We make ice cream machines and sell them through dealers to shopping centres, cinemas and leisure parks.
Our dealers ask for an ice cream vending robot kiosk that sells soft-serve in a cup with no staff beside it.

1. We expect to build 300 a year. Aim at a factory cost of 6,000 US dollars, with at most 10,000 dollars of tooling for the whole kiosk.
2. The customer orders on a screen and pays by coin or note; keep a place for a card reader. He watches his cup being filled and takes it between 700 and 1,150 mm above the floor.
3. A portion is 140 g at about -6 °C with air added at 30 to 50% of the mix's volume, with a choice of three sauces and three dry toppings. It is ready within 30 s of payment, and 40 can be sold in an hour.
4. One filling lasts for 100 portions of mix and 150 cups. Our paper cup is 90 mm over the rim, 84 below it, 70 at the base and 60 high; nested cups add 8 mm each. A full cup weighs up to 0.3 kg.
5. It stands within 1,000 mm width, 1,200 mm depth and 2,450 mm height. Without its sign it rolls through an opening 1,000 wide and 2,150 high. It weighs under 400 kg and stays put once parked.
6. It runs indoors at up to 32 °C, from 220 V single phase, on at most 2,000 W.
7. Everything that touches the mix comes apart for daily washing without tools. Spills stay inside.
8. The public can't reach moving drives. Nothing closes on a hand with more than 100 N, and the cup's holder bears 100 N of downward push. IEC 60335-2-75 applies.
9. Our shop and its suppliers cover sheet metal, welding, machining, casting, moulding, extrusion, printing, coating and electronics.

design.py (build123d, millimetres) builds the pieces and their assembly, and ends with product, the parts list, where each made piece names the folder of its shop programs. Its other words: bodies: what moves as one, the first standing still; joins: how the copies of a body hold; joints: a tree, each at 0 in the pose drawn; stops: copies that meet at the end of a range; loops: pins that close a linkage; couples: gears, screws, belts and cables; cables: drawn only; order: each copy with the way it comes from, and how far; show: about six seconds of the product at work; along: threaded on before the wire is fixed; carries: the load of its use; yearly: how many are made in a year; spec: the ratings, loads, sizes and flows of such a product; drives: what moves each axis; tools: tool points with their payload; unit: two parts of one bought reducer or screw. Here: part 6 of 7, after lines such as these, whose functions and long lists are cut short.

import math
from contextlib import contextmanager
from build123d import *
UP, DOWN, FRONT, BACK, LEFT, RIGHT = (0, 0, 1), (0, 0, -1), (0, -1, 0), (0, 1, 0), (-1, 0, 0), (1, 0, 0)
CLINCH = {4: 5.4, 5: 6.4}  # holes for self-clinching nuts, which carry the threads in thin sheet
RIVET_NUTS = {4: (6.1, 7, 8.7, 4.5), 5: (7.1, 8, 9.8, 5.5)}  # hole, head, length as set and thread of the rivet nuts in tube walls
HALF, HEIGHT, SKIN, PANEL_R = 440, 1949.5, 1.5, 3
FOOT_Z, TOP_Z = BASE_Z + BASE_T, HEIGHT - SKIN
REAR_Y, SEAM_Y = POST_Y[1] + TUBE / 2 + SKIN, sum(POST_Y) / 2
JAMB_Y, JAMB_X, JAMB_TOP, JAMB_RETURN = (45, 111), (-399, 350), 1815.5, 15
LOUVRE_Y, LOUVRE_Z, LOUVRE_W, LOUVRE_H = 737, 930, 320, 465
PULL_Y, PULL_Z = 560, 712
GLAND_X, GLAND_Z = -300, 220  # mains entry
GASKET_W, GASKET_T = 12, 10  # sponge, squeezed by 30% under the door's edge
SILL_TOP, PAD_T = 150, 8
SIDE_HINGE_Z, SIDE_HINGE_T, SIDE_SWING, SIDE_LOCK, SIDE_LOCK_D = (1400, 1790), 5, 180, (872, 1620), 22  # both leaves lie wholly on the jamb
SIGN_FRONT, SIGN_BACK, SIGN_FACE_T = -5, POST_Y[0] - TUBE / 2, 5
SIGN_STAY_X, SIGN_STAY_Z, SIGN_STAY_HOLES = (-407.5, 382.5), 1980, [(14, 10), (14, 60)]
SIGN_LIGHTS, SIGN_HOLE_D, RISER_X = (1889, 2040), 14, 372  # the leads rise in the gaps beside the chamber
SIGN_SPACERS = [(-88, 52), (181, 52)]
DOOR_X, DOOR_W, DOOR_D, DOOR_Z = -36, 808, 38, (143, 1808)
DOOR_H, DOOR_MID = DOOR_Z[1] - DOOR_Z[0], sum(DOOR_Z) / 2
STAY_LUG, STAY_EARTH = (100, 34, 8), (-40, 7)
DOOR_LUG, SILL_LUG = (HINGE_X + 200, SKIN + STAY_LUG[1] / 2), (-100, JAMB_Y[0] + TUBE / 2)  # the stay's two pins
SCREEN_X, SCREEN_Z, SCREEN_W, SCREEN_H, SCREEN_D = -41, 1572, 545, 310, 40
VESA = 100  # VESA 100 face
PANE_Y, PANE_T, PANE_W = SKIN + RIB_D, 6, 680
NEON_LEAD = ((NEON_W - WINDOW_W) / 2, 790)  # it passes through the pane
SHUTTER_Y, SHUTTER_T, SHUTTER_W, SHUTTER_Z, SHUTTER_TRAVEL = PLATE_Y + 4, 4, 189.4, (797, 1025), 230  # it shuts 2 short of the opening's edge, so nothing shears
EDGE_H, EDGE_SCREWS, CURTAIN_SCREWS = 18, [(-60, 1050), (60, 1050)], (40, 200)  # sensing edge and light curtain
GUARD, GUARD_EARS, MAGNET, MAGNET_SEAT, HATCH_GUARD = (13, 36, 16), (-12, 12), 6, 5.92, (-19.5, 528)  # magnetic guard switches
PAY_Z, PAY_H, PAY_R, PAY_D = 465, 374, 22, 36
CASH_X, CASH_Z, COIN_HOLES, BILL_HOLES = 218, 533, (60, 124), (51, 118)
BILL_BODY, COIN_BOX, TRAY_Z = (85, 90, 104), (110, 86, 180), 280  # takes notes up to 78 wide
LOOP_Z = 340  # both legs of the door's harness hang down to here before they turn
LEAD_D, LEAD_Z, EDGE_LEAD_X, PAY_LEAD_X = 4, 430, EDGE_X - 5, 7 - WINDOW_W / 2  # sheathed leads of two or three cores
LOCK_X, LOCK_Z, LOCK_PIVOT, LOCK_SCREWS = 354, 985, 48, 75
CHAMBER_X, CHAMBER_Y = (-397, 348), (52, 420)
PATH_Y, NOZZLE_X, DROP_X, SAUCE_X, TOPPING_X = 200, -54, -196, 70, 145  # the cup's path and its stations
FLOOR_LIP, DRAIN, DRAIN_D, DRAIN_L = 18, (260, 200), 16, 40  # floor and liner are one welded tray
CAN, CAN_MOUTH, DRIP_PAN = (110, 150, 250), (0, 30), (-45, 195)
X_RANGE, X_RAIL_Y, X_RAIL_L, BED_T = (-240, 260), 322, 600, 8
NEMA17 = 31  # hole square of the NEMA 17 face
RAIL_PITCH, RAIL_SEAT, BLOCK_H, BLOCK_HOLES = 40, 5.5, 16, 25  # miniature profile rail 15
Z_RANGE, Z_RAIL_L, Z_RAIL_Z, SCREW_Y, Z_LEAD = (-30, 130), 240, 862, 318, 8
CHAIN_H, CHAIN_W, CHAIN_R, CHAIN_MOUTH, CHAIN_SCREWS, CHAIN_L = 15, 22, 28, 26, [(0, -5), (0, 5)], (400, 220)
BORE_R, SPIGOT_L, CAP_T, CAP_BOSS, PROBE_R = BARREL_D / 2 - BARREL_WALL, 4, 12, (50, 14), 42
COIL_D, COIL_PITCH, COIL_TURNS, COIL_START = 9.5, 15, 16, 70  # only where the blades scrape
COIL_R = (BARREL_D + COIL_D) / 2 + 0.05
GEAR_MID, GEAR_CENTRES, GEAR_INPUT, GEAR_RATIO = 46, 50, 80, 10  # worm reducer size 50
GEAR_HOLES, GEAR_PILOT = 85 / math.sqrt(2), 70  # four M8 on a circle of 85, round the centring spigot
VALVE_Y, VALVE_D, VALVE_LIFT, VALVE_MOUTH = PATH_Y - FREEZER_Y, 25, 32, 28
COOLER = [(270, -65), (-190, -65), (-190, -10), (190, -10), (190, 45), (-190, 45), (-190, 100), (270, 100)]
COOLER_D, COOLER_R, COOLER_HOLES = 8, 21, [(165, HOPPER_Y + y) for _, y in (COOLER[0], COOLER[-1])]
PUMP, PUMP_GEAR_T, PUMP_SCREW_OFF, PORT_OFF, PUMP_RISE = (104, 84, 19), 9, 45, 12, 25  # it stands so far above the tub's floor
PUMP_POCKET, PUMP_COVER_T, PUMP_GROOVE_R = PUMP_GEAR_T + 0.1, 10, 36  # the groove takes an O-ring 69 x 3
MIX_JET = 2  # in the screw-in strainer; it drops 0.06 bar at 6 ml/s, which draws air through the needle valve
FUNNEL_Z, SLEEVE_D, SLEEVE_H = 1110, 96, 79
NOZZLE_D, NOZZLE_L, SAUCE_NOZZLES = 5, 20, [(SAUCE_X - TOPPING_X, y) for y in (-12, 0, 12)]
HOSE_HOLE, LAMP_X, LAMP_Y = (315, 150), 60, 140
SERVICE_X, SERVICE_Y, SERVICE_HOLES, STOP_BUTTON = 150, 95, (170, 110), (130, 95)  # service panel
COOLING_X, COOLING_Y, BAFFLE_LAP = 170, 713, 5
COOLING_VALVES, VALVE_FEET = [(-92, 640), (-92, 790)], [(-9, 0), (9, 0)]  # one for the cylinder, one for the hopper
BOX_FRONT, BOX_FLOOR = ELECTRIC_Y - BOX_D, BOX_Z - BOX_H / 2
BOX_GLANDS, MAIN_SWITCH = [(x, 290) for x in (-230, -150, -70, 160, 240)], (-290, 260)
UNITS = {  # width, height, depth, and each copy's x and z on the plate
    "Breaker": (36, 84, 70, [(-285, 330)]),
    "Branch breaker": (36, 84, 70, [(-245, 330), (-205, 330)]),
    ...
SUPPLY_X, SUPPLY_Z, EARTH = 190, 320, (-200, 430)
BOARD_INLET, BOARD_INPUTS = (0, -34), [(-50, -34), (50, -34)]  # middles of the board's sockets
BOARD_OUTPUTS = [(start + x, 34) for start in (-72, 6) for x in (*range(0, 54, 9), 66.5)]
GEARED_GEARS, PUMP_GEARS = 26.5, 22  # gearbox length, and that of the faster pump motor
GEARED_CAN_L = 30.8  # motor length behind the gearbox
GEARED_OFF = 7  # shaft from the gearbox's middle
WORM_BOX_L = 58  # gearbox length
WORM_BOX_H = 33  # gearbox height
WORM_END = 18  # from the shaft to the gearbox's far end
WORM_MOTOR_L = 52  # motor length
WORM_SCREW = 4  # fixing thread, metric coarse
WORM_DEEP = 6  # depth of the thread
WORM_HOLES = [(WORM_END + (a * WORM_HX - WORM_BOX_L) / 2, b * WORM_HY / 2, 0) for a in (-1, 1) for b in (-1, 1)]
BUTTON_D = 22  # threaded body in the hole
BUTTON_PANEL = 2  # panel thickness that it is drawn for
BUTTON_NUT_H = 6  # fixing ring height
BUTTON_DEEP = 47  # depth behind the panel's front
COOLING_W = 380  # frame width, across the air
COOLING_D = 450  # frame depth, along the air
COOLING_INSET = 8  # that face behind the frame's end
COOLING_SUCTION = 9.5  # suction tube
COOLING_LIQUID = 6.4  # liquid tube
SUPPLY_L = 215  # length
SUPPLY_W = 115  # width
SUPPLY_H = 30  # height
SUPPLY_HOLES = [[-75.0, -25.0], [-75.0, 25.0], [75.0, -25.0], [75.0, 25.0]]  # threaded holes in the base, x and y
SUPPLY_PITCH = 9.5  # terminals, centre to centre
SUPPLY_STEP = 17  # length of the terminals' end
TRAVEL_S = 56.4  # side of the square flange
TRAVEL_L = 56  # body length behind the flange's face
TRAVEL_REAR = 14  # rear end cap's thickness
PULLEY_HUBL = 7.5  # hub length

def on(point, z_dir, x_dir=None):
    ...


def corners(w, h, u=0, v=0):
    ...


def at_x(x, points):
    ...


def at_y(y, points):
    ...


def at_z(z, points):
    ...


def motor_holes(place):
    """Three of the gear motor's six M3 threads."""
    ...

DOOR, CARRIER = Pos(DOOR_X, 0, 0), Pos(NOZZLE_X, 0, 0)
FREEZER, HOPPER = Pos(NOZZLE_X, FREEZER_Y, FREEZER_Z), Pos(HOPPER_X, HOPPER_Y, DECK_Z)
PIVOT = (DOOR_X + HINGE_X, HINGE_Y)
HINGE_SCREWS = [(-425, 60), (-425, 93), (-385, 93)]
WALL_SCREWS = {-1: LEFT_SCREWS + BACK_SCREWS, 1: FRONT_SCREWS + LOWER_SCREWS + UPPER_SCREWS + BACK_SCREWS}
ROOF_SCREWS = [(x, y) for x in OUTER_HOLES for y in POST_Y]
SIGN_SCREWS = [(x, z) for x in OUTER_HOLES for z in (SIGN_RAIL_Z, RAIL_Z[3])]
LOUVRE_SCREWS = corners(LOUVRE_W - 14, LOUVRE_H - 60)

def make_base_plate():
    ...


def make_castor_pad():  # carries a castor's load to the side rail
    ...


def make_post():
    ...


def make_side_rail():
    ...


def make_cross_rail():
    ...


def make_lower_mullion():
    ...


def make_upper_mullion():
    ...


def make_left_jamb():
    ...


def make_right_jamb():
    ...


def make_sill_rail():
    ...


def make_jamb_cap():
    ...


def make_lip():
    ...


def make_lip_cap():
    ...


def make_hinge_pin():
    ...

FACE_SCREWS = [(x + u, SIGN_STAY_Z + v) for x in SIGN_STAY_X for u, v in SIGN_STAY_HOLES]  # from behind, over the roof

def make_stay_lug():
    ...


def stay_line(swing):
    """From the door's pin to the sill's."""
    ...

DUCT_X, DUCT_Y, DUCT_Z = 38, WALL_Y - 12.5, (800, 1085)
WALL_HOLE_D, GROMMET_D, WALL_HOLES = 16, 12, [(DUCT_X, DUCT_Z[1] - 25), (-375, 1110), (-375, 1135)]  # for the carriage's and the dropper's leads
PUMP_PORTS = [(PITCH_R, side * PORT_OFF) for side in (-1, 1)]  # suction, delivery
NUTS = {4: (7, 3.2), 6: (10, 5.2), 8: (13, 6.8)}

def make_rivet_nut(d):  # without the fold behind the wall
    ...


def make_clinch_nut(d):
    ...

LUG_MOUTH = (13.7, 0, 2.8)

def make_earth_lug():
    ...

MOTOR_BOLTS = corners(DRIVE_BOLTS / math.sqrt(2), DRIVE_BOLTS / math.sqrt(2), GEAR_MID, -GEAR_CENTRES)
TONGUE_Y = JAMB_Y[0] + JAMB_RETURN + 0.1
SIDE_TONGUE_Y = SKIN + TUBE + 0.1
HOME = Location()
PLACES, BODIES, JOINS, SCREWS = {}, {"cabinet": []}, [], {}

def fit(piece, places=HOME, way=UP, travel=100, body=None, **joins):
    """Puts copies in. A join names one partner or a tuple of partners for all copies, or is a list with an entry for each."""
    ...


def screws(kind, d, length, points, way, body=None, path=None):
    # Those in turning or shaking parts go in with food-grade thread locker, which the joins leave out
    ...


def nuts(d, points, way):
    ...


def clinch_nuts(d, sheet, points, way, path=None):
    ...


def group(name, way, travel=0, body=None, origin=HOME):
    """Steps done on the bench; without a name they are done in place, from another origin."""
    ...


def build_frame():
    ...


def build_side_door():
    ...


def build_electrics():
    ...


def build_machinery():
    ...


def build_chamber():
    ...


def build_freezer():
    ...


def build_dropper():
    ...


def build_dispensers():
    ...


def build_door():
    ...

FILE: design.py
def build_outside():
    gasket = JAMB_Y[0] - GASKET_T / 2
    fit("Waste can", Pos(DRAIN[0] - CAN_MOUTH[0], DRAIN[1] - CAN_MOUTH[1], FOOT_Z), [(0, 0, 60), (0, -300, 0)], rests="Base plate-1")
    fit("Side gasket", Pos(DOOR_X + DOOR_W / 2 - 4, gasket, DOOR_MID), FRONT, glue="Right jamb-1")
    fit("Cross gasket", [Pos(sum(JAMB_X) / 2, gasket, z) for z in (DOOR_Z[0] - 3, DOOR_Z[1])], FRONT, glue=["Sill rail-1", "Sill rail-2"])
    with group("door", [(0, 0, 18), (0, -200, 0)], body="door", origin=DOOR):
        build_door()
    with group("upper hinge", UP, 200):
        fit("Hinge plate", Pos(0, 0, JAMB_TOP + 3))
        fit("Hinge pin", on((*PIVOT, JAMB_TOP + 3), DOWN), DOWN, weld="Hinge plate-1")
    screws("Button", 5, 10, at_z(JAMB_TOP + 7, HINGE_SCREWS), UP)
    top = SILL_TOP + STAY_LUG[2]
    pins, under_floor = at_z(top + 4, [(DOOR_X + DOOR_LUG[0], DOOR_LUG[1]), SILL_LUG]), [(0, 0, 16), (0, 140, 0), (-720, 0, 0)]
    fit("Door stay", on((*pins[0][:2], top + 0.2), UP, stay_line(0)), [(0, 0, 7), *under_floor[1:]], body="stay")
    for pin, body in zip(pins, ("door", "cabinet")):
        fit("Stay bush", on(pin, DOWN), under_floor, body=body)
        screws("Hexagon", 6, 12, [Vector(pin) + (0, 0, 2)], UP, body, under_floor)
    tongue, open_side = PLACES["Lock handle"][0] * Pos(0, TONGUE_Y, 0), [(0, 11, 0), (50, 0, 0), (0, 0, -450), (-100, 0, 0), (0, 150, 0), (300, 0, 0)]
    fit("Lock tongue", tongue, open_side, body="lock")
    screws("Hexagon", 6, 10, [(tongue * Pos(0, 4, 0)).position], BACK, "lock", open_side)
    with group("back", BACK, 100):
        fit("Back panel")
        fit("Mains gland", on((GLAND_X, REAR_Y, GLAND_Z), BACK), BACK)
        fit("Gland nut", on((GLAND_X, REAR_Y - SKIN, GLAND_Z), FRONT), FRONT)
    fit("Condenser baffle", Pos(COOLING_X + COOLING_D / 2 - COOLING_INSET, 0, 0), RIGHT, glue=("Upper mullion-2", "Post-4", "Side rail-7"))
    vent = [(LOUVRE_Y + y, LOUVRE_Z + z) for y, z in LOUVRE_SCREWS]
    for piece in ("Front side panel", "Lower side panel"):
        fit(piece, Pos(HALF - SKIN / 2, 0, 0), RIGHT)
    for side, name, piece in ((1, "right", "Upper side panel"), (-1, "left", "Left side panel")):
        out = (side, 0, 0)
        with group(f"{name} service wall", out, 100):
            panel = fit(piece, Pos(side * (HALF - SKIN / 2), 0, 0))
            fit("Louvre", Pos(side * (HALF + SKIN / 2), LOUVRE_Y, LOUVRE_Z), out)
            screws("Button", 4, 8, at_x(side * (HALF + SKIN), vent), out)
            nuts(4, at_x(side * (HALF - SKIN), vent), (-side, 0, 0))
            fit("Panel pull", Pos(side * HALF, PULL_Y, PULL_Z) * Rot(0, 0, 90 - 90 * side), out, snap=panel)
        screws("Panel", 4, 10, at_x(side * HALF, WALL_SCREWS[side]), out)
    fit("Roof", Pos(0, 0, HEIGHT))
    screws("Button", 5, 12, at_z(HEIGHT, ROOF_SCREWS), UP)
    fit("Sign spacer", [Pos(p) for p in at_z(JAMB_TOP + 3, SIGN_SPACERS)], glue="Jamb cap-1")
    with group("sign box", FRONT, 200):
        fit("Sign back", Pos(0, SIGN_BACK, 0))
        fit("Sign rim", Pos(0, SIGN_FRONT, 0), FRONT, weld="Sign back-1")
        fit("Sign grommet", on((RISER_X, SIGN_BACK, SIGN_LIGHTS[0]), BACK), BACK, 20, snap="Sign back-1")
        fit("Sign light", [Pos(0, SIGN_BACK - SKIN, z) for z in SIGN_LIGHTS], FRONT, 150, glue="Sign back-1")
    screws("Button", 5, 12, at_y(SIGN_BACK - SKIN, SIGN_SCREWS), FRONT)
    with group("sign front", FRONT, 200):
        fit("Sign face", Pos(0, SIGN_FRONT, 0))
        fit("Sign crest", Pos(0, SIGN_FRONT, 0), FRONT, glue="Sign face-1")
        for k, x in enumerate(SIGN_STAY_X):
            with group(f"sign stay {k + 1}", BACK, 50):
                fit("Sign stay", Pos(x, SIGN_FRONT + SIGN_FACE_T, SIGN_STAY_Z), glue="Sign face-1")
                clinch_nuts(4, "Sign stay", at_y(SIGN_BACK - 2 * SKIN, FACE_SCREWS[2 * k:2 * k + 2]), FRONT, [(0, -5, 0), (40, 0, 0)])
    screws("Button", 4, 6, at_y(SIGN_BACK, FACE_SCREWS), BACK)


def build_kiosk():
    build_frame()
    build_side_door()
    build_electrics()
    build_chamber()
    build_machinery()
    with group(None, None, origin=FREEZER):
        build_freezer()
    build_dropper()
    build_dispensers()
    build_outside()


def copies(name, piece):
    return [place * piece for place in PLACES[name]]


build_kiosk()

# ---------------------------------------------------------------- materials and ratings

RED, WHITE, BRUSHED = "#b01c2e paint", "white paint", "stainless steel"
S235, DC01, INOX, ALU, POM = "mild steel S235", "steel DC01", "stainless steel 304", "aluminium 6061-T6", "acetal (POM)"
MADE = {
    (S235, RED): "Base plate, Castor pad, Post, Side rail, Cross rail, Lower mullion, Upper mullion, Sill rail, Jamb cap, Lip, Lip cap, Door rib, Window stile, "
                 "Side door rib, Hinge boss, Hinge gusset, Stay lug, Hinge pin, Hinge plate",
    (DC01, RED): "Left jamb, Right jamb, Front side panel, Lower side panel, Upper side panel, Left side panel, Side door, Back panel, Roof, Door skin, "
                 "Payment rim, Payment face, Reader blank, Cash tray",
    (DC01, WHITE): "Sign back, Sign rim, Sign stay",
    ("aluminium 5052-H32", WHITE): "Figure cover",
    ("galvanised steel DX51D", "zinc steel"): "Screen bracket, Hatch motor bracket, Machine shelf, Service bracket, Box lid",
    (DC01, "zinc steel"): "Electrical plate, Box wall, Box lug",
    (S235, "zinc steel"): "Bulkhead",
    (INOX, BRUSHED): "Louvre, Hatch plate, Chamber floor, Chamber liner, Cable duct, Upper deck, Door stay, Basket leg, Basket hoop, Cup deck, Deck leg, Dropper post, Dropper plate, "
                     "Cam pin, Lower turret disc, Upper turret disc, Turret shaft, Stack collar, Turret steady, Barrel, Barrel flange, Barrel cap, Inlet stub, Tie rod, "
                     "Beater shaft, Beater spider, Beater flight, Blade bar, Hand nut, Neck nut, Nose cover, Hopper tub, Hopper end, Hopper rim, Hopper casing, Angle foot, "
                     "Hopper bridge, Hopper lid, Agitator shaft, Agitator paddle, Pump cover, Auger hub, Auger, Feeder bracket, Sauce bracket, Bottle rack, "
                     "Funnel bowl, Funnel bracket, Splash sleeve, Sauce clip, Sauce nozzle, Waste wall, Waste floor, Waste rim, Pump drive gear, Pump plate, "
                     "Pump post, Pump shaft, Feed tube, Air pipe, Hopper neck, Star nozzle, Drain stub, Side clamp, Top clamp, Lift vane, Chain angle, Chain strap",
    (ALU, "aluminium"): "Hatch frame, Stage bed, Carriage plate, Belt jaw, Belt clamp, Cup arm, Column, Lift motor plate, Slider, Chain shelf",
    ("brass C360", "brass"): "Pinion",
    ("copper", "copper"): "Evaporator, Hopper cooler",
    (POM, "white plastic"): "Shutter guide, Rack, Stop post, Scraper blade, Valve piston, Pump body, Pump idle gear, Canister lid, Barrel spacer",
    (POM, "black plastic"): "Dispensing head",
    (POM, "#e0386a plastic"): "Cup ring",
    ("PA12", "white plastic"): "Drive cam, Idle cam, Tension pulley",
    ("PC", "clear"): "Window pane",
    ("acrylic", "clear"): "Shutter, Guide tube, Feeder block, Canister, Chute plate, Middle chute, Side chute",
    ("acrylic", "#ff1f6b plastic"): "Sign face",
    ("acrylic", "#a0dcfa plastic"): "Sign crest",
    ("acrylic", "#c02c96 plastic"): "Hatch trim",
    ("acrylic", "white plastic"): "Face frame",
    ("acrylic", "black plastic"): "Face visor",
    ("foam", "#e8dfb0 plastic"): "Floor foam, Side foam, End foam",
    ("foam", "black rubber"): "Side gasket, Cross gasket, Condenser baffle",
    ("FR4", "green plastic"): "Output board",
}
PITCH = {3: 0.5, 4: 0.7, 5: 0.8, 6: 1, 8: 1.25, 20: 1.5, 22: 1.5, 40: 1.5}


def threads(d, way, depth, points, male=False):
    return [{"male": male, "d": d, "pitch": PITCH[d], "from": Vector(p), "to": Vector(p) + Vector(way) * depth} for p in points]


def bought(name, material, finish, grams, threads=(), **more):
    return {"bought": name, "material": material, "finish": finish, "grams": grams, **({"threads": threads} if threads else {}), **more}


CASTOR = "heavy swivel castor, top plate 77 x 67, 70 x 34 cast nylon, 300 kg"
BRAKE_CASTOR = f"{CASTOR}, with a pedal that locks wheel and swivel"
COOLING = "refrigeration condensing unit R404A, 230 V, 570 W input, 1050 W at -10 C, with overload and pressure switch"
BEATER_MOTOR = "IEC induction motor 80 B14, 0.75 kW, 1400 rpm, 230/400 V"
REDUCER = "worm reducer size 50, 10:1, hollow output 25 with key, IEC 80 B14 input"
X_RAIL, Z_RAIL = (f"profile rail and carriage miniature 15, long, {length} long, 6.37 kN" for length in (X_RAIL_L, Z_RAIL_L))
X_MOTOR, Z_MOTOR = "NEMA stepper motor 23, 56 x 56, D shaft 8, 1.2 N m", "lead screw stepper motor 17 x 48, Tr8 x 8, 250 long"
IDLER, LOCK = "idler pulley HTD 3M, 24 teeth, with two ball bearings, bore 5", "swing handle lock 40 x 165, quarter turn, with key cylinder"
PULLEY = "timing pulley HTD 3M, 24 teeth, 9 mm belt, bore 8"
ACTUATOR = f"inline electric linear actuator 24 V, 300 N, 30 mm/s, stroke {VALVE_LIFT}, with end switches"
WORM_DRIVE = "worm gear motor 24 V 60 rpm, 1 N m, 58 x 40, shaft 8 mm"
SAFETY_EDGE = "pressure-sensitive safety edge 24 V, 174 long, on its aluminium carrier"
SIDE_HINGE, QUARTER_TURN = "weld-on steel hinge 50 x 50, opens 180 degrees", "quarter-turn cam lock M22, housing 41 long, with key cylinder and nut"
BILLS = "bill acceptor for notes to 78 wide, with locking stacker for 400, MDB, 24 V 10 W"
STOP_SWITCH, ISOLATOR = "emergency stop button 22 mm, 40 mm head, twist release, 2 NC", "rotary main switch 230 V 25 A, two poles and an earth terminal, for a 22 mm hole"
BOUGHT = {
    "Castor plate": bought(CASTOR, "zinc steel", "black steel", 220),
    "Castor fork": bought(CASTOR, "zinc steel", "black steel", 330),
    "Castor wheel": bought(CASTOR, "PA6", "white plastic", 130),
    "Brake castor plate": bought(BRAKE_CASTOR, "zinc steel", "black steel", 220),
    "Brake castor fork": bought(BRAKE_CASTOR, "zinc steel", "black steel", 390),
    "Brake castor wheel": bought(BRAKE_CASTOR, "PA6", "white plastic", 130),
    "Condenser": bought(COOLING, "zinc steel", "zinc steel", 10350),
    "Condenser fan": bought(COOLING, "aluminium", "aluminium", 152),
    "Compressor": bought(COOLING, S235, "black steel", 13000),
    "Condenser pipes": bought(COOLING, "copper", "copper", 498),
    "Beater motor": bought(BEATER_MOTOR, "aluminium", "#1f5a66 paint", 8360, threads(6, DOWN, 12, [(y - GEAR_MID, z + GEAR_CENTRES, 0) for y, z in MOTOR_BOLTS])),
    "Beater motor cowl": bought(BEATER_MOTOR, "mild steel", "black paint", 285),
    "Beater motor shaft": bought(BEATER_MOTOR, "steel C45", "steel", 855),
    "Reducer housing": bought(REDUCER, "aluminium", "#2a62a8 paint", 2000, threads(8, BACK, 14, at_y(0, corners(GEAR_HOLES, GEAR_HOLES)))),
    "Reducer worm": bought(REDUCER, "steel", "steel", 500),
    "Reducer wheel": bought(REDUCER, "bronze", "bronze", 1000),
    "Beater seal": bought("slip-on bell seal for a freezer's beater shaft 30, 13.5 long, food grade", "silicone", "white rubber", 9),
    "Barrel probe": bought("NTC temperature probe M6 x 22 with sealing ring, food grade", INOX, BRUSHED, 10, threads(6, DOWN, CAP_T + SPIGOT_L, [(0, 0, 0)], True)),
    "Neck lagging": bought("self-adhesive foam insulation tape, 60 wide", "foam", "black rubber", 5),
    "Barrel lagging": bought("self-adhesive foam insulation tape, 50 wide", "foam", "black rubber", 32),
    "Coil lagging": bought("self-adhesive foam insulation tape, 30 wide", "foam", "black rubber", 42),
    "Insulation shell": bought("polyurethane pipe insulation half shell 121 x 17, 196 long", "foam", "#e8dfb0 plastic", 33),
    "Travel rail": bought(X_RAIL, "bearing steel", "ground steel", 636),
    "Travel block": bought(X_RAIL, "bearing steel", "ground steel", 92, threads(3, DOWN, 4.5, at_z(BLOCK_H, corners(BLOCK_HOLES, BLOCK_HOLES)))),
    "Lift rail": bought(Z_RAIL, "bearing steel", "ground steel", 254),
    "Lift block": bought(Z_RAIL, "bearing steel", "ground steel", 92, threads(3, DOWN, 4.5, at_z(BLOCK_H, corners(BLOCK_HOLES, BLOCK_HOLES)))),
    "Travel motor": bought(X_MOTOR, "die-cast aluminium", "aluminium", 106),
    "Travel motor stator": bought(X_MOTOR, "laminated steel", "black paint", 585),
    "Travel motor shaft": bought(X_MOTOR, "stainless steel 303", "ground steel", 9),
    "Belt pulley": bought(PULLEY, "aluminium", "aluminium", 14, threads(4, RIGHT, 4, [(4, 0, PULLEY_HUBL / 2)]) + threads(4, BACK, 4, [(0, 4, PULLEY_HUBL / 2)])),
    "Pulley screws": bought(PULLEY, "steel 45H", "black steel", 0.5, threads(4, RIGHT, 3, [(4, 0, PULLEY_HUBL / 2)], True) + threads(4, BACK, 3, [(0, 4, PULLEY_HUBL / 2)], True)),
    "Idler hub": bought(IDLER, "steel", "steel", 9),
    "Idler wheel": bought(IDLER, "aluminium", "aluminium", 12),
    "Travel belt": bought("timing belt round-tooth 3 mm, 9 wide, endless, 1422 long, 474 teeth", "rubber", "black rubber", 32, flexible=True),
    "Cam belt": bought("timing belt round-tooth 3 mm, 9 wide, endless, 402 long, 134 teeth", "rubber", "black rubber", 9, flexible=True),
    "Chain end": bought("end link of a cable chain 22 x 15, bend radius 28, with half of its links", "PA6", "black plastic", 25),
    "Chain spacer": bought("spacer sleeve 4.3 x 10 x 30", INOX, BRUSHED, 15),
    "Sign spacer": bought("self-adhesive spacer 10 x 8", "PA6", "grey plastic", 0.7),
    "Lift motor": bought(Z_MOTOR, "steel", "black paint", 350, threads(3, DOWN, 4.5, at_z(0, corners(NEMA17, NEMA17)))),
    "Lift screw": bought(Z_MOTOR, INOX, "rolled steel", 84, [{"male": True, "d": 8, "pitch": 2, "from": (0, 0, 3), "to": (0, 0, 250)}]),
    "Lift nut": bought(Z_MOTOR, "brass", "brass", 14, [{"male": False, "d": 8, "pitch": 2, "from": (0, 0, -10), "to": (0, 0, 5)}]),
    "Buffer": bought("hollow rubber buffer 15 x 22 for a core of 8, 70 Shore A", "rubber", "black rubber", 3.4),
    "Buffer core": bought("spacer sleeve 4.3 x 8 x 22", INOX, BRUSHED, 6.2),
    "Buffer washer": {"bought": "ISO7089 M4", "finish": BRUSHED},
    "Valve actuator": bought(ACTUATOR, "aluminium", "aluminium", 520),
    "Actuator rod": bought(ACTUATOR, INOX, BRUSHED, 80),
    "Valve pin": bought("detent pin 5 x 30 with sprung ball", INOX, BRUSHED, 9),
    "Level probe": bought("mix level and temperature probe M6 x 165, 24 V", INOX, BRUSHED, 45, threads(6, DOWN, 8, [(0, 0, 0)], True)),
    "Light sensor": bought("flat photoelectric sensor 24 V, eye on top, range set between 3 and 30", "PBT", "black plastic", 8),
    "End sensor": bought("flat photoelectric sensor 24 V, eye at the end, range set between 20 and 100", "PBT", "black plastic", 8),
    "Light curtain": bought("half of a light curtain 24 V, 23 beams 10 apart, range 500", "PBT", "black plastic", 45),
    "Edge carrier": bought(SAFETY_EDGE, "aluminium", "aluminium", 30),
    "Safety edge": bought(SAFETY_EDGE, "rubber EPDM", "black rubber", 22),
    "Guard switch": bought("magnetic safety switch 24 V 0.5 A, 36 x 16 x 13, range 15, closed while its magnet is near", "PBT", "black plastic", 15),
    "Guard magnet": {"bought": f"MAGNET {MAGNET}x{MAGNET}"},
    "Hatch gearbox": bought(WORM_DRIVE, "zinc", "zinc steel", 200, threads(WORM_SCREW, DOWN, WORM_DEEP, WORM_HOLES)),
    "Hatch motor": bought(WORM_DRIVE, "steel", "zinc steel", 190),
    "Hatch motor tags": bought(WORM_DRIVE, "brass", "brass", 0.18),
    "Hatch motor shaft": bought(WORM_DRIVE, "steel", "ground steel", 18.5),
    "Air valve": bought("air needle valve M5 with sealing ring, filter and duckbill check, food grade", INOX, BRUSHED, 10, threads(5, DOWN, 5, [(0, 0, 0)], True)),
    "Relief valve": bought("relief valve M8 with sealing ring, opens at 1.5 bar, food grade", INOX, BRUSHED, 22, threads(8, DOWN, 8, [(0, 0, 0)], True)),
    "Feed valve": bought("duckbill non-return valve M8 with sealing ring, food grade", INOX, BRUSHED, 8, threads(8, DOWN, 8, [(0, 0, 0)], True)),
    "Strainer": bought(f"suction strainer M8, mesh 1, with a jet of {MIX_JET}, food grade", INOX, BRUSHED, 14, threads(8, DOWN, 8, [(0, 0, 0)], True)),
    "Suction check valve": bought("refrigerant check valve 3/8", "brass", "brass", 180, threads(4, UP, 7, at_z(0, VALVE_FEET))),
    "Pressure regulator": bought("evaporator pressure regulator 3/8, set to boil at -2 C", "brass", "brass", 400, threads(4, UP, 7, at_z(0, VALVE_FEET))),
    "Accumulator": bought("suction accumulator 0.7 l, 3/8, with M8 stud", "steel", "black paint", 900, threads(8, DOWN, 12, [(0, 0, 0)], True)),
    "Cooling valve": bought("refrigerant solenoid valve 1/4, 24 V 8 W, shut at rest", "brass", "brass", 320, threads(4, UP, 7, at_z(0, VALVE_FEET))),
    "Sauce pump": bought("peristaltic pump 24 V 5 W, silicone hose", "ABS", "#3070c0 plastic", 120),
    "Sauce bottle": bought("sauce bottle 1.3 l", "PP", "white plastic", 70),
    "Waste can": bought("waste water can 4 l", "HDPE", "white plastic", 200),
    "Drip pan": bought("gastronorm pan GN 1/6, 65 deep", INOX, BRUSHED, 280),
    "Stop button": bought(STOP_SWITCH, "PA6", "yellow plastic", 12, threads(BUTTON_D, DOWN, 13, [(0, 0, 0)], True)),
    "Stop head": bought(STOP_SWITCH, "PA6", "red plastic", 18),
    "Stop nut": bought(STOP_SWITCH, "PA6", "black plastic", 1.6, threads(BUTTON_D, DOWN, BUTTON_NUT_H, [(0, 0, -BUTTON_PANEL)])),
    "Stop contacts": bought(STOP_SWITCH, "PA6", "black plastic", 28),
    "Main switch": bought(ISOLATOR, "PA6 V0", "red plastic", 35, threads(22, DOWN, 13, [(0, 0, 0)], True)),
    "Main contacts": bought(ISOLATOR, "PA6 V0", "grey plastic", 85, threads(22, UP, 14, [(0, 0, 0)])),
    "Working stack": bought("30 paper cups, rim 90", "paper", "white plastic", 180, prop=True),
    "Spare stack": bought("36 paper cups, rim 90", "paper", "white plastic", 216, prop=True),
    "Germ lamp": bought("ultraviolet lamp fitting with ozone, 24 V 6 W", "aluminium", "white plastic", 150),
    "Door switch": bought("door interlock switch 24 V 5 A, plunger pulls out for service", "PA6", "black plastic", 20),
    "Touch screen": bought("open-frame touch monitor 24 inch, 24 V 30 W, VESA 100", "steel", "#1f282b plastic", 5500, threads(4, FRONT, 9, at_y(SCREEN_D, corners(VESA, VESA)))),
    "Service panel": bought("touch operator panel 7 inch, 24 V 6 W", "ABS", "#b8b8ae plastic", 600, threads(4, FRONT, 8, at_y(0, corners(*SERVICE_HOLES)))),
    "Edge light": bought("PVC-sleeved LED strip 18 x 4, 24 V 12 W", "PVC", "#fff0fa plastic", 140),
    "Window light": bought("PVC-sleeved LED neon loop 15 x 26, 24 V 20 W", "PVC", "#ffffff plastic", 900),
    "Payment light": bought("PVC-sleeved LED neon loop 13 x 5, 24 V 14 W", "PVC", "#f2eeff plastic", 150),
    "Sign light": bought("LED light bar 600 long, 24 V 8 W", "aluminium", "white plastic", 110),
    "Coin acceptor": bought("coin acceptor, MDB, 24 V 3 W", "zinc", "#7fa0b4 paint", 420, threads(4, FRONT, 6.5, at_y(0, corners(*COIN_HOLES)))),
    "Bill acceptor": bought(BILLS, "ABS", "black plastic", 900, threads(4, FRONT, 8, at_y(0, corners(*BILL_HOLES)))),
    "Note stacker": bought(BILLS, "ABS", "black plastic", 450),
    "Coin box": bought("locking steel coin box 110 x 86 x 180", "zinc steel", "zinc steel", 720),
    "Side hinge leaf": bought(SIDE_HINGE, "mild steel", RED, 62),
    "Side hinge flap": bought(SIDE_HINGE, "mild steel", RED, 52),
    "Side lock": bought(QUARTER_TURN, "zinc", "chrome", 70, threads(SIDE_LOCK_D, BACK, 41, [(0, 0, 0)], True)),
    "Side lock plug": bought(QUARTER_TURN, "zinc", "chrome", 45, threads(6, FRONT, 12, [(0, SIDE_TONGUE_Y + 3.8, 0)])),
    "Side lock nut": bought(QUARTER_TURN, "zinc steel", "zinc steel", 10, threads(SIDE_LOCK_D, UP, 5, [(0, 0, 0)])),
    "Lock plate": bought(LOCK, "zinc", "chrome", 220, threads(4, FRONT, 6, [(0, 0, side * LOCK_SCREWS) for side in (-1, 1)])),
    "Lock handle": bought(LOCK, "zinc", "chrome", 190, threads(6, FRONT, 12, [(0, TONGUE_Y + 3.8, 0)])),
    "Lock tongue": bought("lock cam 45, square 8", "zinc steel", "zinc steel", 32),
    "Panel pull": bought("snap-in recessed pull 24 x 30", "ABS", "white plastic", 4),
    "Hinge bush": bought("flanged sintered bronze bush 10 x 16 x 16", "sintered bronze", "bronze", 17),
    "Turret bush": bought("flanged sintered bronze bush 6 x 10 x 6", "sintered bronze", "bronze", 3),
    "Stay bush": bought("flanged sintered bronze bush 6 x 10 x 6", "sintered bronze", "bronze", 3),
    "Mains gland": bought("cable gland M20 x 1.5", "PA6", "black plastic", 12, threads(20, DOWN, 10, [(0, 0, 0)], True)),
    "Gland nut": bought("gland lock nut M20 x 1.5", "PA6", "black plastic", 2, threads(20, UP, 6, [(0, 0, 0)])),
    "Box gland": bought("cable gland M40 x 1.5 with multi-hole insert", "PA6", "black plastic", 50, threads(40, DOWN, 12, [(0, 0, 0)], True)),
    "Box gland nut": bought("gland lock nut M40 x 1.5", "PA6", "black plastic", 6, threads(40, UP, 7, [(0, 0, 0)])),
    "Power supply": bought("enclosed power supply 24 V 350 W, 14.6 A, 215 x 115 x 30", "aluminium", "aluminium", 760, threads(4, UP, 4, at_z(0, SUPPLY_HOLES))),
    "Breaker": bought("earth-leakage circuit breaker, two poles, 230 V 32 A 30 mA", "PA6 V0", "white plastic", 220),
    "Branch breaker": bought("circuit breaker C10, two poles, 230 V 10 A", "PA6 V0", "white plastic", 200),
    "Inverter breaker": bought("circuit breaker C16, two poles, 230 V 16 A", "PA6 V0", "white plastic", 200),
    "Earth block": bought("earth terminal block, 12 ways, 4 mm2", "brass", "#9ab520 plastic", 110),
    "Hatch relay": bought("relay with four guided contacts of 6 A, coil 24 V, on its socket", "PA6 V0", "grey plastic", 110),
    "Fuse block": bought("fuse terminal block 24 V with fuses of 8, 6.3, 2 and 2 A", "PA6 V0", "grey plastic", 90),
    "Contactor": bought("contactor 230 V 18 A, coil 24 V", "PA6 V0", "grey plastic", 380),
    "Inverter": bought("frequency inverter 230 V, 0.75 kW, RS-485", "ABS V0", "dark grey plastic", 1000),
    "Controller": bought("PLC 24 V, 16 inputs, 4 NTC inputs, 24 transistor outputs, two pulse axes, RS-232, RS-485", "ABS V0", "grey plastic", 600),
    "Screen computer": bought("vending computer 24 V 10 W with 4G, MDB and RS-232", "aluminium", "black paint", 450),
    "Door junction": bought("terminal box 24 V 10 A, with keyed plugs", "PA6 V0", "grey plastic", 80),
    "Stepper driver": bought("stepper driver 24 to 48 V, 4.2 A", "aluminium", "black paint", 230),
    "Head seal": {"bought": "ORING 104x3", "material": "silicone"},
    "Piston seal": {"bought": "ORING 19x3.55", "material": "silicone"},
    "Feed seal": {"bought": "ORING 12.5x2", "material": "silicone"},
    "Cover seal": {"bought": "ORING 69x3", "material": "silicone"},
    "Idler washer": bought("heavy washer DIN 7349, 5.3 x 15 x 2", INOX, BRUSHED, 2.4),
    "Idler nut": {"bought": "ISO7040 M5"},
    **{f"Clinch nut M{d}": {"bought": f"CLINCH M{d}", "finish": BRUSHED} for d in CLINCH},
    **{f"Rivet nut M{d}": bought(f"countersunk steel rivet nut M{d} for walls to 3, knurled", "zinc steel", "zinc steel", d / 4, threads(d, DOWN, thread, [(0, 0, thread - length)]))
       for d, (*_, length, thread) in RIVET_NUTS.items()},
    "Head stud": {"bought": "ROD M8x60", "finish": BRUSHED},
    "Pump pin": {"bought": "ISO2338 6x14", "finish": BRUSHED},
    "Press stud": {"bought": "STUD M4x10", "finish": RED},
    "Earth stud": {"bought": "ISO4762 M4x12", "finish": "zinc steel"},
    "Earth lug": bought("crimp ring terminal M4, bare, 4-6 mm2", "copper, tinned", "tin", 1.5),
    "Lock washer": bought("spring lock washer M4, DIN 127 B, 4.1 x 7.6 x 0.9", "zinc steel", "zinc steel", 0.2),
    "Wall grommet": bought("rubber grommet for a 12 mm hole, 12 x 8, 1 mm panel", "rubber", "black rubber", 0.87, flexible=True),
    "Sign grommet": bought("rubber grommet for a 14 mm hole, 14 x 10, 1.5 mm panel", "rubber", "black rubber", 1, flexible=True),
    "Cam washer": {"bought": "ISO7089 M4", "finish": BRUSHED},
    "Standoff": {"bought": "STANDOFF M3x10"},
    **{f"Nut M{d}": {"bought": f"ISO4032 M{d}"} for d in NUTS},
    **{name: {"bought": f"{standard} M{d}x{length}", "finish": BRUSHED} for name, (standard, d, length) in SCREWS.items()},
}
BOUGHT["Panel screw M4x10"] = bought("tamper-proof button screw M4 x 10, hexagon socket with pin", INOX, RED, 1.3, threads(4, DOWN, 10, [(0, 0, 0)], True))
BOUGHT["Thumb screw M4x8"] = bought("knurled thumb screw M4 x 8, with collar, head 16 x 9.5", INOX, BRUSHED, 8.5, threads(4, DOWN, 8, [(0, 0, 0)], True))
BOUGHT["Thumb screw M5x40"] = bought("knurled thumb screw M5 x 40, with collar, head 20 x 11.5", INOX, BRUSHED, 20, threads(5, DOWN, 40, [(0, 0, 0)], True))
BOUGHT["Low thumb screw M4x12"] = bought("low knurled thumb screw M4 x 12, head 16 x 3.5", INOX, BRUSHED, 6.7, threads(4, DOWN, 12, [(0, 0, 0)], True))

for duty, rpm, torque in (("Gear", 35, 0.7), ("Turret", 5, 1), ("Pump", 200, 0.18)):
    rating = f"gear motor 37 mm, 24 V, {rpm} rpm, {torque} N m, stainless shaft"  # its threads are only 3 deep, so screws enter by 2
    BOUGHT[f"{duty} motor"] = bought(rating, "steel", "zinc steel", 163, threads(3, DOWN, 3, motor_holes(HOME)))
    BOUGHT[f"{duty} motor shaft"] = bought(rating, "stainless steel 303", BRUSHED, 7)
PIECES = {name: {"folder": name.lower().replace(" ", "_"), "material": material, "finish": finish} for (material, finish), names in MADE.items() for name in names.split(", ")}
PIECES["Air pipe"]["threads"] = threads(8, UP, 8, [(0, 0, 0)], True)
PIECES["Pump body"]["threads"] = threads(8, UP, PUMP[2] - PUMP_POCKET, at_z(0, PUMP_PORTS))



POWER, SIGNAL, EARTH_WIRE, HOSE = "black rubber", "grey plastic", "#9ab520 plastic", "white plastic"


def run(d, corners_, body="cabinet"):
    """Points and directions along straight legs, with bends of four diameters where the legs allow."""
    line = [Vector(p) for p in corners_]
    legs = [b - a for a, b in zip(line, line[1:])]
    room = [leg.length * (0.95 if k in (0, len(legs) - 1) else 0.495) for k, leg in enumerate(legs)]
    points = [(line[0], legs[0])]
    for k, corner in enumerate(line[1:-1]):
        back = min(4 * d, room[k], room[k + 1])
        points += [(corner - legs[k].normalized() * back, legs[k]), (corner + legs[k + 1].normalized() * back, legs[k + 1])]
    return [[body, point, way.normalized()] for point, way in points + [(line[-1], legs[-1])]]


def cable(d, finish, corners_, body="cabinet", then=()):
    return {"d": d, "finish": finish, "through": run(d, corners_, body) + list(then)}


def route(start, *moves):
    """Corners of a run: each move names the coordinates that change, or is a point."""
    line = [Vector(start)]
    for to in moves:
        line.append(Vector(*[to.get(k, v) for k, v in zip("xyz", line[-1])]) if isinstance(to, dict) else Vector(to))
    return line


def to(**coordinates):
    return coordinates


def spot(piece, copy, *point):
    return (PLACES[piece][copy - 1] * Pos(*point)).position


def terminal(name, column, row, copy=1):
    w, h, d, _ = UNITS[name]
    return spot(name, copy, 12 * column - 6 * (w // 12 - 1), row * (h / 2 - 7), 0.7 * d)


def supply(screw):
    return spot("Power supply", 1, (SUPPLY_L - SUPPLY_STEP) / 2, 3 - SUPPLY_W / 2 + (screw + 0.5) * SUPPLY_PITCH, SUPPLY_H - 10.5)


def socket(place):
    return spot("Output board", 1, *place, 1.6)


def tags(piece, copy=1, gears=GEARED_GEARS):
    return spot(piece, copy, 0, -GEARED_OFF, -gears - GEARED_CAN_L - 2.5)


def earth_lug(copy):
    """1 is on the frame, 2 on the electrical plate, 3 on the door."""
    return spot("Earth lug", copy, *(Vector(LUG_MOUTH) - (3, 0, 0)))


def earth(way):
    return terminal("Earth block", way, -1)


GLAND_HOLES = [[(Pos(gland) * hole).position for hole in PolarLocations(9, count)] for gland, count in zip(BOX_GLANDS, (5, 10, 6, 10, 10))]
MAINS_GLAND, LEFT_GLAND, DOOR_GLAND, DRIVE_GLAND, SENSOR_GLAND = map(iter, GLAND_HOLES)


def out_of_box(gland, *start):
    """From a terminal through the gland's next free hole, to under the box."""
    hole = next(gland)
    return route(*start, to(y=hole.Y), to(x=hole.X, z=BOX_FLOOR + 45), to(z=BOX_FLOOR - 60))


def panel_wiring():
    switched = terminal("Contactor", 2, 1, 2)
    branches = [("Branch breaker", 1, terminal("Contactor", 0, -1)), ("Branch breaker", 2, supply(0)), ("Inverter breaker", 1, terminal("Contactor", 0, -1, 2))]
    links = [link for name, copy, load in branches for link in ((6, POWER, terminal("Breaker", 2, 1), terminal(name, 0, 1, copy)), (6, POWER, terminal(name, 1, -1, copy), load))]
    links += [(6, POWER, supply(3), terminal("Fuse block", 0, -1)), (6, POWER, terminal("Contactor", 0, 1, 2), terminal("Inverter", 0, 1)),
              (6, POWER, terminal("Fuse block", 0, 1), terminal("Contactor", 2, -1, 2)), (5, POWER, switched, socket(BOARD_INLET)),
              (5, POWER, switched, terminal("Hatch relay", 0, -1)), (3, SIGNAL, switched, terminal("Controller", 4, -1)),
              (5, POWER, terminal("Hatch relay", 0, 1), terminal("Stepper driver", 0, -1)), (5, POWER, terminal("Stepper driver", 0, -1), terminal("Stepper driver", 0, -1, 2)),
              (4, POWER, terminal("Fuse block", 2, 1), terminal("Controller", 0, -1)), (4, POWER, terminal("Fuse block", 3, 1), terminal("Screen computer", 10, -1)),
              (4, SIGNAL, terminal("Screen computer", 10, 1), terminal("Controller", 0, 1)), (4, SIGNAL, terminal("Controller", 3, -1), terminal("Inverter", 4, 1)),
              (3.5, EARTH_WIRE, earth(0), supply(2)), (3.5, EARTH_WIRE, earth(1), terminal("Inverter", 2, 1))]
    links += [(LEAD_D, SIGNAL, socket(BOARD_OUTPUTS[output]), terminal("Hatch relay", pole, 1)) for pole, output in enumerate((0, 1, 11), 1)]
    for k in (1, 2):
        links += [(3, SIGNAL, terminal("Controller", k, -1), terminal("Contactor", 1, 1, k)), (5, SIGNAL, terminal("Controller", 9 + k, -1), socket(BOARD_INPUTS[k - 1])),
                  (4, SIGNAL, terminal("Controller", 7 + k, -1), terminal("Stepper driver", 1, -1, k))]
    links += [(LEAD_D, SIGNAL, socket(BOARD_OUTPUTS[output]), terminal("Hatch relay", pole, 1, 2)) for pole, output in enumerate((2, 3, 4, 13))]
    links.append((LEAD_D, SIGNAL, terminal("Hatch relay", 4, -1), terminal("Hatch relay", 4, -1, 2)))  # joins the two coils
    switch, breaker, stud, frame = spot("Main contacts", 1, -12, 0, 45), terminal("Breaker", 0, -1), terminal("Earth block", 5, 1), earth_lug(1)
    return [*[cable(d, finish, route(a, to(y=BOX_FRONT + 10 + 4 * (k % 8)), to(x=b.X, z=b.Z), b)) for k, (d, finish, a, b) in enumerate(links)],
            cable(6, POWER, route(switch, to(y=320), (breaker.X, 345, breaker.Z), breaker)),
            cable(3.5, EARTH_WIRE, route(spot("Main contacts", 1, 0, -14, 45), to(y=312), to(x=earth(2).X, z=earth(2).Z), earth(2))),
            cable(3.5, EARTH_WIRE, route(earth_lug(2), to(x=EARTH[0] + 40), to(y=360), to(x=stud.X, z=stud.Z), stud)),
            cable(3.5, EARTH_WIRE, route(*out_of_box(MAINS_GLAND, earth(3)), to(y=110, z=frame.Z), to(y=frame.Y), frame))]


def chain_way(k, across=0):
    """Through the travel's chain (0) or the lift's (1), from its fixed end round the bend to its moving end."""
    fixed, moving = ("cabinet", "carriage", "lift")[k:k + 2]
    start, end = (spot("Chain end", 2 * k + n, -CHAIN_MOUTH, across, CHAIN_H / 2) for n in (1, 2))
    out = -Plane(PLACES["Chain end"][2 * k]).x_dir
    straight, ahead = CHAIN_L[k] - math.pi * CHAIN_R, (end - start).dot(out)
    return [[fixed, start, out], [fixed, start + out * (straight + ahead) / 2, out], [moving, end + out * (straight - ahead) / 2, -out], [moving, end, -out]]


def rearward(gland, start, lane):
    return route(*out_of_box(gland, start), to(x=-RISER_X), to(y=600 - 10 * lane))


def machine_room_wiring():
    motor, compressor = spot("Beater motor", 1, 52, 97, -102), spot("Compressor", 1, 0, 148, 166)
    cord = out_of_box(MAINS_GLAND, spot("Main contacts", 1, 12, 0, 45), to(y=330), to(x=-245))
    cables = [cable(10, POWER, route(*cord, to(x=-RISER_X), to(y=600), to(x=GLAND_X, y=750, z=GLAND_Z), to(y=REAR_Y - 20), to(y=REAR_Y + 60))[::-1]),
              cable(8, POWER, route(*rearward(MAINS_GLAND, terminal("Inverter", 3, -1), 0), to(z=motor.Z), to(x=motor.X), motor)),
              cable(8, POWER, route(*rearward(MAINS_GLAND, terminal("Contactor", 0, 1), 1), to(z=compressor.Z), to(x=-150, y=compressor.Y), compressor))]
    for k in (1, 2):
        coil = spot("Cooling valve", k, 0, 0, 62)
        cables.append(cable(LEAD_D, SIGNAL, route(*rearward(LEFT_GLAND, terminal("Controller", 4 + k, -1), -1 - k), to(z=800), to(x=coil.X, y=coil.Y), coil)))
    dropper_leads = [(terminal("Hatch relay", 1, -1), route(tags("Turret motor"), to(z=1003))),
                     (terminal("Hatch relay", 2, -1), route(tags("Gear motor") + (0, -5, 0.5), to(y=116))),
                     (terminal("Controller", 1, 1), route(spot("Light sensor", 4, 0, 6, 3.5), to(y=116))),
                     (terminal("Controller", 3, 1), route(spot("Light sensor", 1, -10, 0, 5)))]
    for k, (start, tail) in enumerate(dropper_leads):
        x, z, _ = Vector(WALL_HOLES[1 + k // 2]) + ((-2, 2)[k % 2], 0)
        inside = route(*tail, to(x=CHAMBER_X[0] + 6), to(y=392 - 4 * k), to(x=x, z=z))
        cables.append(cable(3.5, SIGNAL, route(*rearward(LEFT_GLAND, start, k + 2), to(x=x, z=z), *inside[::-1])))
    return cables


def carriage_wiring():
    top, strap = (spot("Chain end", k, 0, 0, CHAIN_H / 2) for k in (3, 4))
    on_lift = route(spot("Light sensor", 3, -6, -6, 3.5), to(x=strap.X - 26), to(y=strap.Y, z=strap.Z + 20), to(x=strap.X), strap)
    leads = [(5, 0, terminal("Stepper driver", 0, 1, 2), route(spot("Lift motor", 1, 0, -15, -42)), []),
             (3, -5, terminal("Controller", 4, 1), route(spot("Light sensor", 2, 20, 0, 3.5), to(z=865), to(x=NOZZLE_X - 50)), []),
             (3, 5, terminal("Controller", 5, 1), route(top, to(z=top.Z + 30)), chain_way(1) + run(3, on_lift[::-1], "lift"))]
    cables = [{"d": CHAIN_H, "finish": "black plastic", "through": chain_way(k)} for k in (0, 1)]  # the chains' links
    for d, across, start, tail, beyond in leads:
        low, high = (spot("Chain end", k, 0, across, CHAIN_H / 2) for k in (1, 2))
        fixed = route(*rearward(LEFT_GLAND, start, 6.5), to(z=WALL_HOLES[0][1]), to(x=DUCT_X + across), to(y=DUCT_Y - 3), to(z=low.Z), to(y=low.Y), low)
        carried = route(*tail, to(y=high.Y), to(x=high.X + 35 + across), to(z=high.Z), high)
        cables.append(cable(d, POWER, fixed, then=chain_way(0, across) + run(d, carried[::-1], "carriage") + beyond))
    return cables


def deck_wiring():
    outputs, stop_loop = [socket(place) for place in BOARD_OUTPUTS], terminal("Contactor", 1, -1, 2)
    drives = [*[(terminal("Hatch relay", k - 1, -1, 2), route(tags("Gear motor", 1 + k), to(y=435), to(z=1400 - 5 * k))) for k in (1, 2, 3)],
              (outputs[5], route(tags("Gear motor", 5), to(z=1615))),
              (outputs[7], route(tags("Pump motor", gears=PUMP_GEARS), to(z=1610))),
              *[(outputs[7 + k], route(spot("Sauce pump", k, 0, 0, -45), to(y=527), to(z=1410 - 5 * k))) for k in (1, 2, 3)],
              (terminal("Hatch relay", 3, -1), route(spot("Germ lamp", 1, 140, 0, -13), to(x=260), to(x=HOSE_HOLE[0], y=HOSE_HOLE[1] + 12), to(z=1345))),
              (terminal("Hatch relay", 3, -1, 2), route(spot("Valve actuator", 1, 0, 0, 140), to(z=1485)))]
    others = [(terminal("Controller", 8, 1), route(spot("Level probe", 1, 0, 0, 25), to(z=1620))),
              (terminal("Controller", 9, 1), route(spot("Service panel", 1, 0, 0, 0), to(y=120), to(z=1465))),
              (terminal("Controller", 10, 1), route(spot("Barrel probe", 1, 5, 0, 8))),
              (terminal("Controller", 2, 1), route(spot("Light sensor", 5, -10, 0, 3.5), to(x=-165, y=335), to(x=-135, y=320), to(x=-80, y=345))),
              (stop_loop, route(spot("Door switch", 1, 0, 30, 7), to(y=118))),
              (stop_loop, route(spot("Door switch", 2, 0, 30, 7), to(x=-310), to(y=880))),
              (stop_loop, route(spot("Stop contacts", 1, 0, 0, -BUTTON_DEEP), to(y=170))),
              (stop_loop, route(spot("Guard switch", 1, GUARD[0] / 2, 0, 8), to(x=56), to(y=480))),
              (terminal("Stepper driver", 0, 1), route(spot("Travel motor", 1, 0, -TRAVEL_S / 2, 0.6 * TRAVEL_REAR - TRAVEL_L), to(y=330))),
              (outputs[12], route(spot("Sign light", 1, 300, -3, 0), to(x=330), to(x=RISER_X, y=80), to(y=170)))]
    cables = [cable(LEAD_D, SIGNAL, route(*out_of_box(gland, start), to(x=RISER_X + 4 * (k % 5) - 10), to(z=tail[-1].Z), to(y=tail[-1].Y + 20 * (tail[-1].X == RISER_X)), *tail[::-1]))
              for gland, leads in ((DRIVE_GLAND, drives), (SENSOR_GLAND, others)) for k, (start, tail) in enumerate(leads)]
    low, high = (spot("Sign light", k, -300, -3, 0) for k in (1, 2))
    return cables + [cable(LEAD_D, SIGNAL, route(low, to(x=-316), to(z=high.Z), high))]


def door_wiring():
    def from_junction(way, y, *moves):
        return route(terminal("Door junction", *way), to(y=y), *moves)

    power, data, inputs, guard, drive_pair = (3, -1), (4, 1), (2, 1), (0, 1), (0, -1)
    riser, screen, switch = DOOR_X - 347, spot("Touch screen", 1, -210, SCREEN_D, -120), spot("Guard switch", 2, 0, 0, GUARD[2])
    motor = spot("Hatch motor", 1, WORM_END - WORM_BOX_L - WORM_MOTOR_L - 2.4, 0, -WORM_BOX_H / 2)
    coins, bills = spot("Coin acceptor", 1, 0, 115, 30), spot("Bill acceptor", 1, 0, 70, BILL_BODY[2] / 2)
    in_front = from_junction(power, 75, to(z=LEAD_Z), to(y=-PAY_D / 2))
    tails = [from_junction(drive_pair, motor.Y, to(z=motor.Z - 25), to(x=motor.X), motor),
             from_junction(data, 100, to(z=615), to(x=bills.X), to(y=bills.Y), bills), from_junction(data, 105, to(x=coins.X, z=coins.Z), coins),
             from_junction(power, 85, to(z=620), to(x=-250, y=34), to(x=riser), to(z=1400), to(y=60, z=screen.Z), to(x=screen.X), screen),
             from_junction(data, 85, to(z=640), to(x=-250, y=39), to(x=riser), to(z=1390), to(y=66, z=screen.Z - 10), to(x=screen.X), screen - (0, 0, 10)),
             from_junction(power, 80, to(z=630), to(x=-250, y=44), to(x=DOOR_X + NEON_LEAD[0]), to(z=NEON_LEAD[1]), to(y=PANE_Y)),
             route(*in_front, to(x=DOOR_X + PAY_LEAD_X), to(y=-PAY_D - 2)), from_junction(guard, 70, to(x=switch.X, z=switch.Z), switch)]
    tails += [route(*in_front, to(x=DOOR_X + side * 288), to(y=22), to(x=DOOR_X + side * EDGE_LEAD_X), to(y=0)) for side in (-1, 1)]
    eyes = [spot("Light curtain", k, -5, 6, 0) for k in (1, 2)] + [spot("End sensor", k, -10, 0, 3.5) for k in (1, 2)]
    eyes.append(spot("Edge carrier", 1, -87, 6, SHUTTER_Z[1] + EDGE_H - 1))
    for k, (eye, side) in enumerate(zip(eyes, (-1, 1, -1, -1, -1)), 3):
        tails.append(from_junction(inputs, 80, to(z=605), to(x=DOOR_X + side * 110), to(x=DOOR_X + side * (120 + 4 * k), y=eye.Y), to(z=eye.Z), eye))
    cables = [cable(LEAD_D, SIGNAL, tail, "door") for tail in tails]
    trunks = [(6, terminal("Fuse block", 1, 1), power), (7, terminal("Screen computer", 4, 1), data), (5, terminal("Controller", 6, 1), inputs),
              (LEAD_D, terminal("Hatch relay", 4, -1), guard), (LEAD_D, socket(BOARD_OUTPUTS[6]), drive_pair)]
    ends = [(d, POWER, start, from_junction(way, 110 + 8 * k, to(z=440), to(x=-340))) for k, (d, start, way) in enumerate(trunks)]
    ends.append((3.5, EARTH_WIRE, earth(4), route(earth_lug(3), to(x=-340), to(z=440), to(y=150))))
    for k, (d, finish, start, on_door) in enumerate(ends):  # tied at the top of each leg, they hang free in a loop at the hinge
        fixed = route(*out_of_box(DOOR_GLAND, start), to(y=170 + 8 * k), to(z=600), to(x=-150), to(z=LOOP_Z))
        cables.append(cable(d, finish, fixed, then=run(d, route(*on_door, to(z=LOOP_Z))[::-1], "door")))
    return cables


def pipework():
    hoses = [cable(DRAIN_D + 4, HOSE, route(spot("Drain stub", 1, 0, 0, DRAIN_L), to(z=FOOT_Z + CAN[2])))]
    for k in (1, 2, 3):
        inlet, outlet = (spot("Sauce pump", k, x, 28, 12) for x in (-10, 10))
        hoses += [cable(7, HOSE, route(spot("Sauce bottle", k, 0, 0, 3), to(z=1630 + 9 * k), to(x=inlet.X, y=inlet.Y), inlet)),
                  cable(7, HOSE, route(outlet, to(z=1460 - 9 * k), to(x=HOSE_HOLE[0] + 9 * (2 - k), y=400), to(y=HOSE_HOLE[1] - 6), to(z=1072 + 8 * k), to(x=105, y=138),
                                       to(x=SAUCE_X, y=PATH_Y + 12 * (k - 2)), to(z=FUNNEL_Z - SLEEVE_H + NOZZLE_L)))]
    liquid, vapour = (spot("Condenser pipes", 1, side * (COOLING_W / 2 - 13), COOLING_D / 2, z) for side, z in ((-1, 80), (1, 140)))
    coil_in, coil_out = (spot("Evaporator", 1, COIL_R, 0, z) for z in (0, COIL_PITCH * COIL_TURNS))
    cooler_in, cooler_out = (route(spot("Hopper cooler", 1, *end), to(x=x)) for end, (x, _) in zip((COOLER[0], COOLER[-1]), COOLER_HOLES))
    (in_1, out_1), (in_2, out_2) = ([spot("Cooling valve", k, 0, y, 12) for y in (-35, 35)] for k in (1, 2))
    (in_3, out_3), (in_4, out_4) = ([spot(piece, 1, 0, y, 12) for y in (-50, 50)] for piece in ("Suction check valve", "Pressure regulator"))
    trap_in, trap_out = (spot("Accumulator", 1, 0, y, 190) for y in (-18, 18))
    pipes = [(COOLING_LIQUID, route(liquid, to(x=in_1.X), to(z=in_1.Z), in_1)),
             (COOLING_LIQUID, route(liquid, to(x=-126), to(z=in_2.Z), to(y=in_2.Y - 35), to(x=in_2.X), in_2)),
             (3, route(coil_in, to(z=1225), to(x=45), to(y=490), to(z=1000), to(x=out_1.X), to(y=out_1.Y + 20), to(z=out_1.Z), out_1)),  # capillaries
             (3, route(*cooler_in, to(z=1055), to(y=out_2.Y + 30), to(x=out_2.X), to(z=out_2.Z), out_2)),
             (COOLING_SUCTION, route(coil_out, to(z=1155), to(x=110), to(z=1025), to(x=in_3.X, y=in_3.Y - 45), to(z=in_3.Z), in_3)),
             (COOLER_D, route(*cooler_out, to(z=1040), to(x=in_4.X, y=in_4.Y - 45), to(z=in_4.Z), in_4)),
             *[(COOLING_SUCTION, route(end, to(y=end.Y + 35), to(z=trap_in.Z + 45), to(x=trap_in.X, y=trap_in.Y), trap_in)) for end in (out_3, out_4)],
             (COOLING_SUCTION, route(trap_out, to(z=trap_out.Z + 45), to(x=-100, y=vapour.Y), to(z=vapour.Z), vapour))]
    return hoses + [cable(d, "copper", line) for d, line in pipes]


# Rails
#   220 V, 13 A with every load at its peak: cord 3 x 2.5 mm2, main switch, earth-leakage breaker 30 mA, then three branches, all in the closed box:
#     C10, contactor 1: compressor and fan, 3 A, 3 x 1.5 mm2. C10: the 24 V supply, 1.8 A.
#     C16, contactor 2: the inverter, 8.2 A from the line; it gives the beater motor 3.3 A, 4 x 1 mm2.
#     Earth: each wire has its own way in the earth block: cord, the box's stud, supply, inverter, and the lugs on frame and door.
#   24 V, 14.6 A from the power supply through the fuse block: controller with service panel and hopper valve, fused 2 A; screen computer, 2 A;
#     door junction with screen, cash devices and door lights, 4.2 A fused 6.3 A.
#   24 V for motion, fused 8 A, through a pole of contactor 2, 1.5 mm2: two stepper drivers, 2 A together, the output board, 5.5 A at most,
#     and the controller's output for the cylinder's cooling valve, which so shuts whenever the beater loses power.
# Stops, wired without the controller
#   The stop button, both door switches and the head's guard switch lie in series with the coil of contactor 2: all drives and the lamp go dead.
#   The hatch's guard switch feeds the coils of both hatch relays: unless the shutter is up, the first keeps the stepper drivers, turret, dropper
#     and lamp dead, and the second the three feeders and the valve actuator.
#     The lift then stands on its lower buffer, and homes again afterward.
# Drives
#   Stepper driver 1: travel motor, 2.8 A a phase; driver 2: lift motor, 1.7 A, through the duct and the travel's chain; 4 x 0.5 mm2.
#   Board switches, fused 1 A each, 2 x 0.34 mm2: Y0 turret and Y1 dropper through the wall's grommets; Y2 to Y4 feeders, Y5 agitator, Y8 mix pump,
#     Y9 to Y11 sauce pumps, Y12 ultraviolet lamp and Y13 sign up the right riser.
#   Board bridges: Y6 and Y7 hatch, limited to 0.45 A, through the hinge loop; Y14 and Y15 valve actuator, 1.9 A, up the right riser.
#   Controller outputs: two contactor coils, and the cooling valves of cylinder and hopper, 0.33 A each.
# Controller inputs, 3 x 0.25 mm2
#   Dropper cam and X home through the wall's grommets; Z home and cup through the chains; turret index and the probes of hopper and cylinder
#   up the right riser; the hatch's light curtain, safety edge and two end sensors through the door junction; the motion rail.
#   Freezing ends at -6 C at the cylinder's probe, or at 35 N m of beater load, which the inverter reports over RS-485.
CABLES = panel_wiring() + machine_room_wiring() + carriage_wiring() + deck_wiring() + door_wiring() + pipework()


# ---------------------------------------------------------------- motion

def joint(name, kind, on_body, moves, at, axis, **more):
    return {"name": name, "type": kind, "on": on_body, "moves": moves, "at": at.position if isinstance(at, Location) else at, "axis": axis, **more}


def spindle(name, at, axis, on_body="cabinet"):
    return joint(name, "hinge", on_body, name, at, axis)


def drive(name, by, rated, peak, speed):
    return {"joint": name, "by": by, "rated": rated, "peak": peak, "speed": speed}


def move(seconds, **joints):
    return {"move": {name.replace("_", " "): value for name, value in joints.items()}, "seconds": seconds}


FORKS = PLACES["Castor fork"] + PLACES["Brake castor fork"]
SLOW_AXES = ["dropper", "feeder 1", "feeder 2", "feeder 3", "agitator"]  # in the order of their gear motors

if __name__ == "__main__":
    assembly = Compound(children=[
        *copies("Base plate", make_base_plate()),  # Base plate
        *copies("Post", make_post()),  # Post
        *copies("Side rail", make_side_rail()),  # Side rail
        *copies("Lower mullion", make_lower_mullion()),  # Lower mullion
        *copies("Upper mullion", make_upper_mullion()),  # Upper mullion
        *copies("Castor pad", make_castor_pad()),  # Castor pad
        *copies("Cross rail", make_cross_rail()),  # Cross rail
        *copies("Left jamb", make_left_jamb()),  # Left jamb
        *copies("Right jamb", make_right_jamb()),  # Right jamb
        *copies("Sill rail", make_sill_rail()),  # Sill rail
        *copies("Stay lug", make_stay_lug()),  # Stay lug
        *copies("Jamb cap", make_jamb_cap()),  # Jamb cap
        *copies("Clinch nut M5", make_clinch_nut(5)),  # Clinch nut M5
        *copies("Lip", make_lip()),  # Lip
        *copies("Lip cap", make_lip_cap()),  # Lip cap
        *copies("Hinge pin", make_hinge_pin()),  # Hinge pin
        *copies("Rivet nut M4", make_rivet_nut(4)),  # Rivet nut M4
        *copies("Rivet nut M5", make_rivet_nut(5)),  # Rivet nut M5
        *copies("Earth lug", make_earth_lug()),  # Earth lug
